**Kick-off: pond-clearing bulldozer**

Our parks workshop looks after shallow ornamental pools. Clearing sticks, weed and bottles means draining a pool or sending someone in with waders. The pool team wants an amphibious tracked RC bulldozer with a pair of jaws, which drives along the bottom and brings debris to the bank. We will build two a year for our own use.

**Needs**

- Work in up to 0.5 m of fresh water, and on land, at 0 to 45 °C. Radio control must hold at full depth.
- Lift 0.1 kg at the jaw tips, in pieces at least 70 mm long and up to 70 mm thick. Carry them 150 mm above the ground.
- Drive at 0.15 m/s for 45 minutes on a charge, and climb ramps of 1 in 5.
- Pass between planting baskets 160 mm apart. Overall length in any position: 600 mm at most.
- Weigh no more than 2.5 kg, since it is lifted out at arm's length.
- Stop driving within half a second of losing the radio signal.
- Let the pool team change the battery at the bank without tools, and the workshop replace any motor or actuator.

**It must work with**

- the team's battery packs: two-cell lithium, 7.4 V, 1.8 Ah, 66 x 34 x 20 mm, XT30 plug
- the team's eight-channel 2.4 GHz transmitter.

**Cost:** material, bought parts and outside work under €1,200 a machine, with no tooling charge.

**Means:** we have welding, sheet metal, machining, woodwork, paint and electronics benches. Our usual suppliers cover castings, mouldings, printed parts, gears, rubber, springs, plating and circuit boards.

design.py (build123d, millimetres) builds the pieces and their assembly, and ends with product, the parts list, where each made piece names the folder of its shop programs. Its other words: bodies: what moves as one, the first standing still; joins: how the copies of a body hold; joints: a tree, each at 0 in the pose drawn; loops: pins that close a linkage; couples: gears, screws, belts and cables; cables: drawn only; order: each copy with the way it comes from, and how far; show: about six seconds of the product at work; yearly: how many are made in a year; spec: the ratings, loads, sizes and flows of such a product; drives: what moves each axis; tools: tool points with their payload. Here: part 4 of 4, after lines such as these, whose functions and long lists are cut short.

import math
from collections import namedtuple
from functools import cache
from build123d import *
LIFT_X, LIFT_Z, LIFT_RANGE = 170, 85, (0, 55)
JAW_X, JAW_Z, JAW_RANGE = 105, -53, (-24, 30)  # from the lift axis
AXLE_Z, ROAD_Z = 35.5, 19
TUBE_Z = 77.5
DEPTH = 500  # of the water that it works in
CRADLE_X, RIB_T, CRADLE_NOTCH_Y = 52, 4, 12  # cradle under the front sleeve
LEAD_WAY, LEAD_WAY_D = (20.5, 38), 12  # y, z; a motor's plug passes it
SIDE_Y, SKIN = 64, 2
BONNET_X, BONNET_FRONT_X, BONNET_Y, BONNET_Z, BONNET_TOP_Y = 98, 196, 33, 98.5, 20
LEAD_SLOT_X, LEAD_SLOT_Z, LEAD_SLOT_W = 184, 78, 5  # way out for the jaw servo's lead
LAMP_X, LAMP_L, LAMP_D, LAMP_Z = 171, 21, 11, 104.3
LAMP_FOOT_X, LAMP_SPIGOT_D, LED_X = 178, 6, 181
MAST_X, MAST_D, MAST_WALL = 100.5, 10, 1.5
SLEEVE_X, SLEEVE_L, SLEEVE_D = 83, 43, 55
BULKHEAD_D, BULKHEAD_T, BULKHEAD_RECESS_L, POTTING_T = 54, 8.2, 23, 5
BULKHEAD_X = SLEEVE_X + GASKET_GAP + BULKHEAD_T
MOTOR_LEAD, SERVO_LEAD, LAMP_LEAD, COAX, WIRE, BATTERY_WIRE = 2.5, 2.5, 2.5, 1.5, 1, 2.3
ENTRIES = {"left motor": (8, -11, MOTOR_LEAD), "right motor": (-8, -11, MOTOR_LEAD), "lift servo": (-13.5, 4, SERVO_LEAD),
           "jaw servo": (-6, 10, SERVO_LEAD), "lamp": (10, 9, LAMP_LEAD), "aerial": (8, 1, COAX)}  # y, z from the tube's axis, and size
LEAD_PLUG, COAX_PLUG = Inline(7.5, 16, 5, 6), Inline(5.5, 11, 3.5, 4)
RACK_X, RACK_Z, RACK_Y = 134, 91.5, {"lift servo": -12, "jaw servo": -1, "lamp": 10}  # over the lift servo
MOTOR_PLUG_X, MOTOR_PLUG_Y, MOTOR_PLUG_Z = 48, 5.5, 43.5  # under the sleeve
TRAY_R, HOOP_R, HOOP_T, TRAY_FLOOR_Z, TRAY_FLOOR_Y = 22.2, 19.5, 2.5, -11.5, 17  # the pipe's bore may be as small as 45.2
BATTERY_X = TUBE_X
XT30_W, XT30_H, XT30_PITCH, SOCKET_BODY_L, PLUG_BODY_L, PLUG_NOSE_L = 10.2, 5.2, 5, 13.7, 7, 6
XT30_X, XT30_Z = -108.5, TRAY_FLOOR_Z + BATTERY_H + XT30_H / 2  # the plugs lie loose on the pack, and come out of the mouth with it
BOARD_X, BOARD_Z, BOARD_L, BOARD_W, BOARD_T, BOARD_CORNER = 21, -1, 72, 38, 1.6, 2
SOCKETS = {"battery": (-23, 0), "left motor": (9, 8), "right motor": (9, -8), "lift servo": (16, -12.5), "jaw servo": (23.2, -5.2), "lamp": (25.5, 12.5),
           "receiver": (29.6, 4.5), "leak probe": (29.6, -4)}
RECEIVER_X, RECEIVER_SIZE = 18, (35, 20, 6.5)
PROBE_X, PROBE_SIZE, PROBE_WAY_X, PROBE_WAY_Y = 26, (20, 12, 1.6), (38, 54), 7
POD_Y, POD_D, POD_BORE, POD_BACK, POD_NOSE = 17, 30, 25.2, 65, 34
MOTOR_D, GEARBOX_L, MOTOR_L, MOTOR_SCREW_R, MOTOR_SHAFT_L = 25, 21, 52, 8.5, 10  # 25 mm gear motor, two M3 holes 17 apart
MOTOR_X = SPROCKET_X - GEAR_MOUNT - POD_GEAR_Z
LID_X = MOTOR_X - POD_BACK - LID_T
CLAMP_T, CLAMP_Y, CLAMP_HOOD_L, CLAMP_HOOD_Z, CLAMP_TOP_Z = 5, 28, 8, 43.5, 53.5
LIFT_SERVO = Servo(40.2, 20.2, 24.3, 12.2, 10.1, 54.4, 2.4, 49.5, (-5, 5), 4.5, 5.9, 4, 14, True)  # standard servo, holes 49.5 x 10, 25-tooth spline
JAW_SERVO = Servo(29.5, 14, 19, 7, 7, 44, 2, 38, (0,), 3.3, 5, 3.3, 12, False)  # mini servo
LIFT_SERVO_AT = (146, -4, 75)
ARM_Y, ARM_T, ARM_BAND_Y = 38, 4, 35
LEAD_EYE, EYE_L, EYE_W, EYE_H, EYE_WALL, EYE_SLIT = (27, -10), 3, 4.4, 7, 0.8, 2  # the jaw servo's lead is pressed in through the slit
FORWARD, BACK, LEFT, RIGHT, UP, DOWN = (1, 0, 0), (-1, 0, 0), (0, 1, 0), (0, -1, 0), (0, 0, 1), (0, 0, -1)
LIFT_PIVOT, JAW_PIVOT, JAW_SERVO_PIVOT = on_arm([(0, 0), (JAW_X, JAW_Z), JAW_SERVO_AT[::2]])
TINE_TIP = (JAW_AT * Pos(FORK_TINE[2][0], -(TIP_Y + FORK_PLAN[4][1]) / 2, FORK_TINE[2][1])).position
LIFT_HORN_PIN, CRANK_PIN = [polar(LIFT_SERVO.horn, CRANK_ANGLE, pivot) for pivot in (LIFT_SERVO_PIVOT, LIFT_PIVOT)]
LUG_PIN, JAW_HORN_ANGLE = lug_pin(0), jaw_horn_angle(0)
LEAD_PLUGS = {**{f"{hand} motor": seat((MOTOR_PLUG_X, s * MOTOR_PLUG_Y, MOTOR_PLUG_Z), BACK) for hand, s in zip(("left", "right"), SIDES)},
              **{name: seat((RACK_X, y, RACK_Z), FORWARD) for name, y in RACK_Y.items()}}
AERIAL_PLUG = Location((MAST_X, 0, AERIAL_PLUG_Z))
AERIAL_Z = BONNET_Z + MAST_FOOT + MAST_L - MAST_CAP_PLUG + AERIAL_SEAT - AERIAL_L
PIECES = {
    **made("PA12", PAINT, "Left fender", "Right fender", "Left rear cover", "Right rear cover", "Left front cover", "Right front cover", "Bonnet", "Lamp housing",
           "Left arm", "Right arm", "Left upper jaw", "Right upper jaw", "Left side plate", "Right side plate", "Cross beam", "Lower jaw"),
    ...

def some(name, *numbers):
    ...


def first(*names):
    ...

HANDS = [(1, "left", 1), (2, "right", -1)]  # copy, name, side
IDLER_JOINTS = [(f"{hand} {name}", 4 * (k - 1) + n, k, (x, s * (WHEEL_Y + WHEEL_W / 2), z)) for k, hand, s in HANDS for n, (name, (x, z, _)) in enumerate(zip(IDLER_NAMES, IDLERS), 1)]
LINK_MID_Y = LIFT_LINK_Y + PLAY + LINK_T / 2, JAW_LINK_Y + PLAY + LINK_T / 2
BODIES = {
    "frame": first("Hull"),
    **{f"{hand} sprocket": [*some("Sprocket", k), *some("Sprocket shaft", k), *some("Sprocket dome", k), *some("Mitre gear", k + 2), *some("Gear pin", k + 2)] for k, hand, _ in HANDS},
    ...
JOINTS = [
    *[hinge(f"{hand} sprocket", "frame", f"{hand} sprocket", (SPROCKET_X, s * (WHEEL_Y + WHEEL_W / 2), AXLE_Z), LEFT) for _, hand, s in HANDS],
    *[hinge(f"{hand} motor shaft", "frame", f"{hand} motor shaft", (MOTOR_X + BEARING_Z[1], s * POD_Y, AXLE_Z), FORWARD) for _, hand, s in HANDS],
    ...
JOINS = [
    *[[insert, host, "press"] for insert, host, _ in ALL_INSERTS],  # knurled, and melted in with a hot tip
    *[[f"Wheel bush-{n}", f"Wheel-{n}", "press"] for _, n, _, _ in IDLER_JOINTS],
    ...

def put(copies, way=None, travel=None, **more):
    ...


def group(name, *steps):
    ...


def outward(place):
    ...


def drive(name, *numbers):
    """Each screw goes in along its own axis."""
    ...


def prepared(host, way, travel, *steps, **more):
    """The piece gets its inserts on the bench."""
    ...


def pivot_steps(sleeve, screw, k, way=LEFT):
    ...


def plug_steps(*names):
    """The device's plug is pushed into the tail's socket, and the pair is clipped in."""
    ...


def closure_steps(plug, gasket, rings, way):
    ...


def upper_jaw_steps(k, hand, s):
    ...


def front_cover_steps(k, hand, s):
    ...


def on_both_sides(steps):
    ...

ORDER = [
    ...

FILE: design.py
    group("bulkhead", *closure_steps("Bulkhead-1", "Front gasket-1", (2, 3), BACK), put("Bulkhead potting-1", in_place="poured"), put("@tray", BACK, 8), *[put(screw, BACK, 14) for screw in some("Tray screw", 1, 2)]),
    # the tube is screwed onto the bulkhead, so that the leads stay untwisted, and the rear cap is screwed in; both are straight moves here
    group("pipe", put("Tube-1"), put("Rear socket-1", BACK, 40), put("Front sleeve-1", FORWARD, 25)),
    group("tube", put("@bulkhead"), put("@pipe", BACK, 195)),
    # the motors are plugged in while the tube is held over the hull; it comes down behind the arch, and its tails go forward under it
    *plug_steps("left motor", "right motor"), put("@tube", path=[[-15, 0, 0], [0, 0, 60]]), *plug_steps("lift servo"),
    put(first("Left rear cover", "Right rear cover"), UP, 50),
    group("saddle", put("Saddle-1"), put(some("Magnet keeper", 1, 2), DOWN, 25), *[put(f"Saddle pad-{k}", DOWN, 25) for k in (1, 2)]), put("@saddle", UP, 25), *drive("Saddle screw"),
    *prepared("Left arm-1", LEFT, 35), *prepared("Right arm-1", RIGHT, 35), put(some("Arm pin", 1, 2), UP, 20),
    group("jaw linkage", put("Mini servo horn-1"), put("Closing link-1", LEFT, 8), *pivot_steps(2, "Horn pivot screw, thread lock", 2)),
    *prepared("Cross beam-1", FORWARD, 75, put(first("Mini servo", "Mini servo output"), RIGHT, 60), *drive("Jaw servo screw"), put("@jaw linkage", path=[[0, 3, 0], [0, 0, -40]]),
              put("Hanger-1", LEFT, 10), put("Hanger-2", RIGHT, 10)),
    *drive("Arm screw"),
    *prepared("Lower jaw-1", DOWN, 25, put("Locknut-1", RIGHT, 8), put("Locknut-2", LEFT, 8)),
    *pivot_steps(5, "Jaw pivot screw", 1), *pivot_steps(6, "Jaw pivot screw", 2, RIGHT), *pivot_steps(4, "Link pivot screw, thread lock", 2),
    *on_both_sides(upper_jaw_steps),
    *plug_steps("jaw servo", "lamp"),
    group("aerial plugs", put("Aerial socket-1"), put("Aerial plug-1", UP, 8)), put("@aerial plugs", UP, 30),
    group("lamp", put("Lamp housing-1"), put("Headlamp LED-1", FORWARD, 20), put("Lamp lens-1", FORWARD, 5)),
    group("bonnet", put("Bonnet-1"), put("@lamp", UP, 6)), put("@bonnet", UP, 45), *drive("Bonnet screw"),
    *prepared("Mast base-1", UP, 10), *drive("Mast base screw"),
    group("mast", put("Mast cap-1"), put("Aerial-1", DOWN, 10), put("Mast-1", DOWN, 60)), put("@mast", UP, 20), *drive("Mast clamp screw"),
    *on_both_sides(front_cover_steps),
    group("pack", put("Battery-1"), put("Pull tab-1", DOWN, 5)), put("@pack", BACK, 95),
    group("battery plugs", put("Battery socket-1"), put("Battery plug-1", BACK, 10)), put("@battery plugs", BACK, 40),
    group("rear cap", *closure_steps("Rear cap-1", "Rear gasket-1", (1,), FORWARD), put("Bonded seal-1", BACK, 15), put("Relief valve-1", BACK, 20)), put("@rear cap", BACK, 28),
    group("key", put("Switch key-1"), put(some("Key magnet", 1, 2), UP, 6)), put("@key", path=[[0, 0, -0.55], [-50, 0, 0]]),
]


# ---- Leads
# The tails are potted in the bulkhead before their inner plugs are crimped on; the plugs on the board are left out
def lead(d, *points, colour="black"):
    """A point is a place and a heading, on the frame unless it names its body."""
    return {"d": d, "finish": f"{colour} rubber", "through": [[point[2] if len(point) > 2 else "frame", list(point[0]), list(point[1])] for point in points]}


BOARD_TOP, BOARD_FRONT, RECEIVER_FRONT, UNDER_BOARD = TUBE_Z + BOARD_Z + BOARD_T, BOARD_X + BOARD_L / 2, RECEIVER_X + RECEIVER_SIZE[0] / 2, TUBE_Z + TRAY_FLOOR_Z + 2


def from_board(name, rise=6, *points):
    """Up from its socket, forward under the tube's roof and through the bulkhead."""
    (x, y), bend = SOCKETS[name], 3.1 * ENTRIES[name][2]
    return [((BOARD_X + x, y, BOARD_TOP), UP), ((BOARD_X + x, y, BOARD_TOP + rise), UP), ((BOARD_X + x + bend, y, BOARD_TOP + rise + bend), FORWARD), *points, *through_bulkhead(name)]


def round_board(name, start_x, start_z, *colours):
    """One wire a pin, from under the board, round its front edge, into a lying socket."""
    (x, middle), top = SOCKETS[name], BOARD_TOP + 2.4
    turn_x, turn_z = BOARD_FRONT + (top - UNDER_BOARD) / 2, (top + UNDER_BOARD) / 2
    return [lead(WIRE, ((start_x, y, start_z), FORWARD), ((BOARD_FRONT, y, UNDER_BOARD), FORWARD), ((turn_x, y, turn_z), UP), ((BOARD_FRONT, y, top), BACK), ((BOARD_X + x, y, top), BACK), colour=colour)
            for k, colour in enumerate(colours) for y in [middle + 2 * k + 1 - len(colours)]]


def through_bulkhead(name):
    y, up, _ = ENTRIES[name]
    return [((SLEEVE_X - POTTING_T, y, TUBE_Z + up), FORWARD), ((BULKHEAD_X + 0.5, y, TUBE_Z + up), FORWARD)]


def plug_end(name, side):
    """Where a tail meets its socket (side -1), or a device's lead leaves its plug (side 1)."""
    place, size = (AERIAL_PLUG, COAX_PLUG) if name == "aerial" else (LEAD_PLUGS[name], LEAD_PLUG)
    return [round(c, 2) for c in (place * Pos(0, 0, side * size.half)).position], outward(place)


def motor_leads(hand, s):
    """The tail doubles back between the pods; the motor's lead turns behind the cradle and enters the lid."""
    name, (way_y, way_z), turn_x = f"{hand} motor", LEAD_WAY, MOTOR_PLUG_X - LEAD_PLUG.half
    return [lead(MOTOR_LEAD, *from_board(name), ((104, s * 5, 56), DOWN), ((BULKHEAD_X, s * 3, 46), BACK), ((LID_X, s * 3, 46), BACK), plug_end(name, -1)),
            lead(MOTOR_LEAD, plug_end(name, 1), ((turn_x - 8, s * (MOTOR_PLUG_Y + 8), MOTOR_PLUG_Z), (0, s, 0)), ((turn_x, s * (MOTOR_PLUG_Y + 16), MOTOR_PLUG_Z), FORWARD),
                 ((CRADLE_X + RIB_T / 2, s * way_y, way_z), (1, -s * 0.2, -0.3)), ((LID_X - CLAMP_T, s * POD_Y, AXLE_Z), FORWARD), ((MOTOR_X - MOTOR_L - 1.5, s * POD_Y, AXLE_Z), FORWARD))]


def battery_wires(y, z, colour):
    """The pack's wire loops to its plug in the rear cap's hollow. The socket's wire snakes over the pack: its 40 mm of slack let both plugs out of the mouth."""
    high, low, loop, start, bend = TUBE_Z + XT30_Z, BOARD_TOP + 2.5, XT30_X - PLUG_BODY_L, XT30_X + SOCKET_BODY_L, 3.1 * BATTERY_WIRE
    snake = [(1, 8, LEFT), (3, 8, RIGHT), (3, -5, RIGHT), (5, -5, LEFT), (6, 3, FORWARD), (7, 3, FORWARD)]
    return [lead(BATTERY_WIRE, ((BATTERY_X, y, high - 2 * bend), BACK), ((loop, y, high - 2 * bend), BACK), ((loop - bend, y, high - bend), UP), ((loop, y, high), FORWARD), colour=colour),
            lead(BATTERY_WIRE, ((start, y, high), FORWARD), *[((start + 8 * k, y + across, high + z), way) for k, across, way in snake],
                 ((BOARD_X - BOARD_L / 2 - 3, y, low), FORWARD), ((BOARD_X + SOCKETS["battery"][0], y, low), FORWARD), colour=colour)]


LEADS = [
    *[each for _, hand, s in HANDS for each in motor_leads(hand, s)],
    lead(SERVO_LEAD, *from_board("lift servo"), ((105, -13, 85.5), (1, 0, 0.6)), plug_end("lift servo", -1)),
    lead(SERVO_LEAD, plug_end("lift servo", 1), ((156, -14, RACK_Z), (1, -0.6, -0.1)), ((164, -20.5, 83), (0, -0.35, -1)), ((LIFT_SERVO_AT[0] + LIFT_SERVO.axis, -22, LIFT_SERVO_AT[2]), BACK)),
    lead(SERVO_LEAD, *from_board("jaw servo"), ((102, -6, 87.5), FORWARD), plug_end("jaw servo", -1)),
    # its bow under the bonnet pays out the 12 mm that the raised arm takes
    lead(SERVO_LEAD, plug_end("jaw servo", 1), ((172, -5, 92), FORWARD), ((183, -2, 80), DOWN), ((181.5, -11, 69), RIGHT), ((180.5, -21, 73.5), (-0.3, -1, 0.6)), ((LEAD_SLOT_X - 1, -32, LEAD_SLOT_Z), (1.25, -1, 0.3)),
         ((LIFT_X + LEAD_EYE[0], EYE_W / 2 - ARM_Y, LIFT_Z + LEAD_EYE[1]), FORWARD, "arm"), ((JAW_SERVO_PIVOT[0] + JAW_SERVO.axis - JAW_SERVO.length, -9, JAW_SERVO_PIVOT[1]), FORWARD, "arm")),
    # the loops in these two tails let the bonnet and the mast rise until their plugs can be parted
    lead(LAMP_LEAD, *from_board("lamp", 3, ((63, 11, 87.5), (1, -0.15, -0.15))), ((114, 17, 85), (1, 0.3, -0.2)), ((124, 20, 75), DOWN), ((114.5, 18, 65.5), (-1, -0.3, 0)), ((105, 13, 75), (0, -0.2, 1)), plug_end("lamp", -1)),
    lead(LAMP_LEAD, plug_end("lamp", 1), ((LAMP_FOOT_X - 8, 0, 89.8), FORWARD), ((LAMP_FOOT_X, 0, BONNET_Z - 0.7), UP), ((LAMP_FOOT_X, 0, LAMP_Z), UP)),
    lead(COAX, ((RECEIVER_FRONT, 0, UNDER_BOARD + 3), FORWARD), ((BOARD_FRONT, 0, UNDER_BOARD + 3), FORWARD), *through_bulkhead("aerial"), ((100.5, 12, 71), DOWN), ((98, 14, 62), DOWN), ((98, 8, 54), RIGHT), ((MAST_X, 0, 63), UP), plug_end("aerial", -1)),
    lead(COAX, plug_end("aerial", 1), ((MAST_X, 0, AERIAL_Z), UP)),
    *round_board("receiver", RECEIVER_FRONT, UNDER_BOARD, "black", "red", "white"),
    *round_board("leak probe", PROBE_X + PROBE_SIZE[0] / 2, TUBE_Z + TRAY_FLOOR_Z - SKIN - PROBE_SIZE[2] / 2, "black", "blue"),
    *battery_wires(XT30_PITCH / 2, -1.2, "black"), *battery_wires(-XT30_PITCH / 2, 1.2, "red"),
]

product = {
    "name": "Mecha-Yago ver2.0, amphibious tracked RC bulldozer that crawls underwater",
    "yearly": 2,
    "pieces": PIECES,
    "bodies": BODIES,
    "joins": JOINS,
    "joints": JOINTS,
    "loops": [{"between": ["lift link", "arm"], "at": [CRANK_PIN[0], LINK_MID_Y[0], CRANK_PIN[1]], "axis": list(RIGHT)},
              {"between": ["closing link", "lower jaw"], "at": [LUG_PIN[0], LINK_MID_Y[1], LUG_PIN[1]], "axis": list(RIGHT)}],
    "couples": [*[{"follows": f"{hand} motor shaft", "drive": f"{hand} sprocket", "ratio": s, "between": some("Mitre gear", k, k + 2)} for k, hand, s in HANDS],
                *[{"follows": name, "drive": f"{HANDS[k - 1][1]} sprocket", "between": [f"Wheel-{n}", f"Sprocket-{k}"], "belt": f"Track-{k}"} for name, n, k, _ in IDLER_JOINTS]],
    # A track has its motor's torque less seal and mitre gears, the jaw its servo's through the link; the lift's pivots are taken as free of friction
    "drives": [*[{"joint": f"{hand} sprocket", "by": [f"Gear motor-{k}", f"Gear motor shaft-{k}"], "rated": 0.3, "peak": 0.9, "speed": 540} for k, hand, _ in HANDS],
               {"joint": "lift", "by": first("Lift servo", "Lift servo output"), "rated": 0.96, "peak": 3, "speed": 60},
               {"joint": "jaw", "by": first("Mini servo", "Mini servo output"), "rated": 0.5, "peak": 1.5, "speed": 90}],
    "tools": [{"on": "Lower jaw-1", "at": [round(c, 1) for c in TINE_TIP], "payload_kg": 0.1}],
    # Rail: 7.4 V from the battery through a 10 A fuse and the two MOSFETs that the key's reed switch works; 9.4 A for a moment with all four motors stalled.
    #   Track motors: one DRV8871 each, by the motor leads. It limits its motor to 1 A (0.4 N m); the controller allows the 2.4 A of the peak for 0.2 s at a start, once in 3 s.
    #   Lift servo, 3.1 A stalled, and jaw servo, 1.5 A: a pulse output each, and resettable fuses of 1.5 A and 0.75 A, by the servo leads. A firm grip stalls the jaw servo, which then cuts back.
    # Rail: 5 V, 0.15 A, from the board's regulator, for the controller, the receiver, the lamp (20 mA, by the lamp lead) and the leak probe (an input, by the probe lead).
    # Stop: pulling the key cuts both rails. The controller brakes the tracks 0.25 s after the receiver's last good frame, and a watchdog resets it if it hangs.
    "cables": LEADS,
    "order": ORDER,
    "show": [{"move": {"left sprocket": 540, "right sprocket": 540, "lift": 0, "jaw": 0}, "seconds": 1.3}, {"move": {"jaw": JAW_RANGE[1], "lift": 2}, "seconds": 0.7},
             {"light": True, "move": {"lift": LIFT_RANGE[1]}, "seconds": 1.1}, {"move": {"left sprocket": 0, "right sprocket": 1080}, "seconds": 1.3},
             {"move": {"lift": 15, "jaw": JAW_RANGE[0]}, "seconds": 0.9}, {"move": {"lift": 0, "jaw": 0}, "seconds": 0.7}],
    "spec": {"grams": 1900, "volts": 7.4, "watts": 15, "run_hours": 0.75, "depth_m": DEPTH / 1000, "use": "vehicle, outdoor, wet", "celsius": [0, 45]},  # the mass is an estimate
}
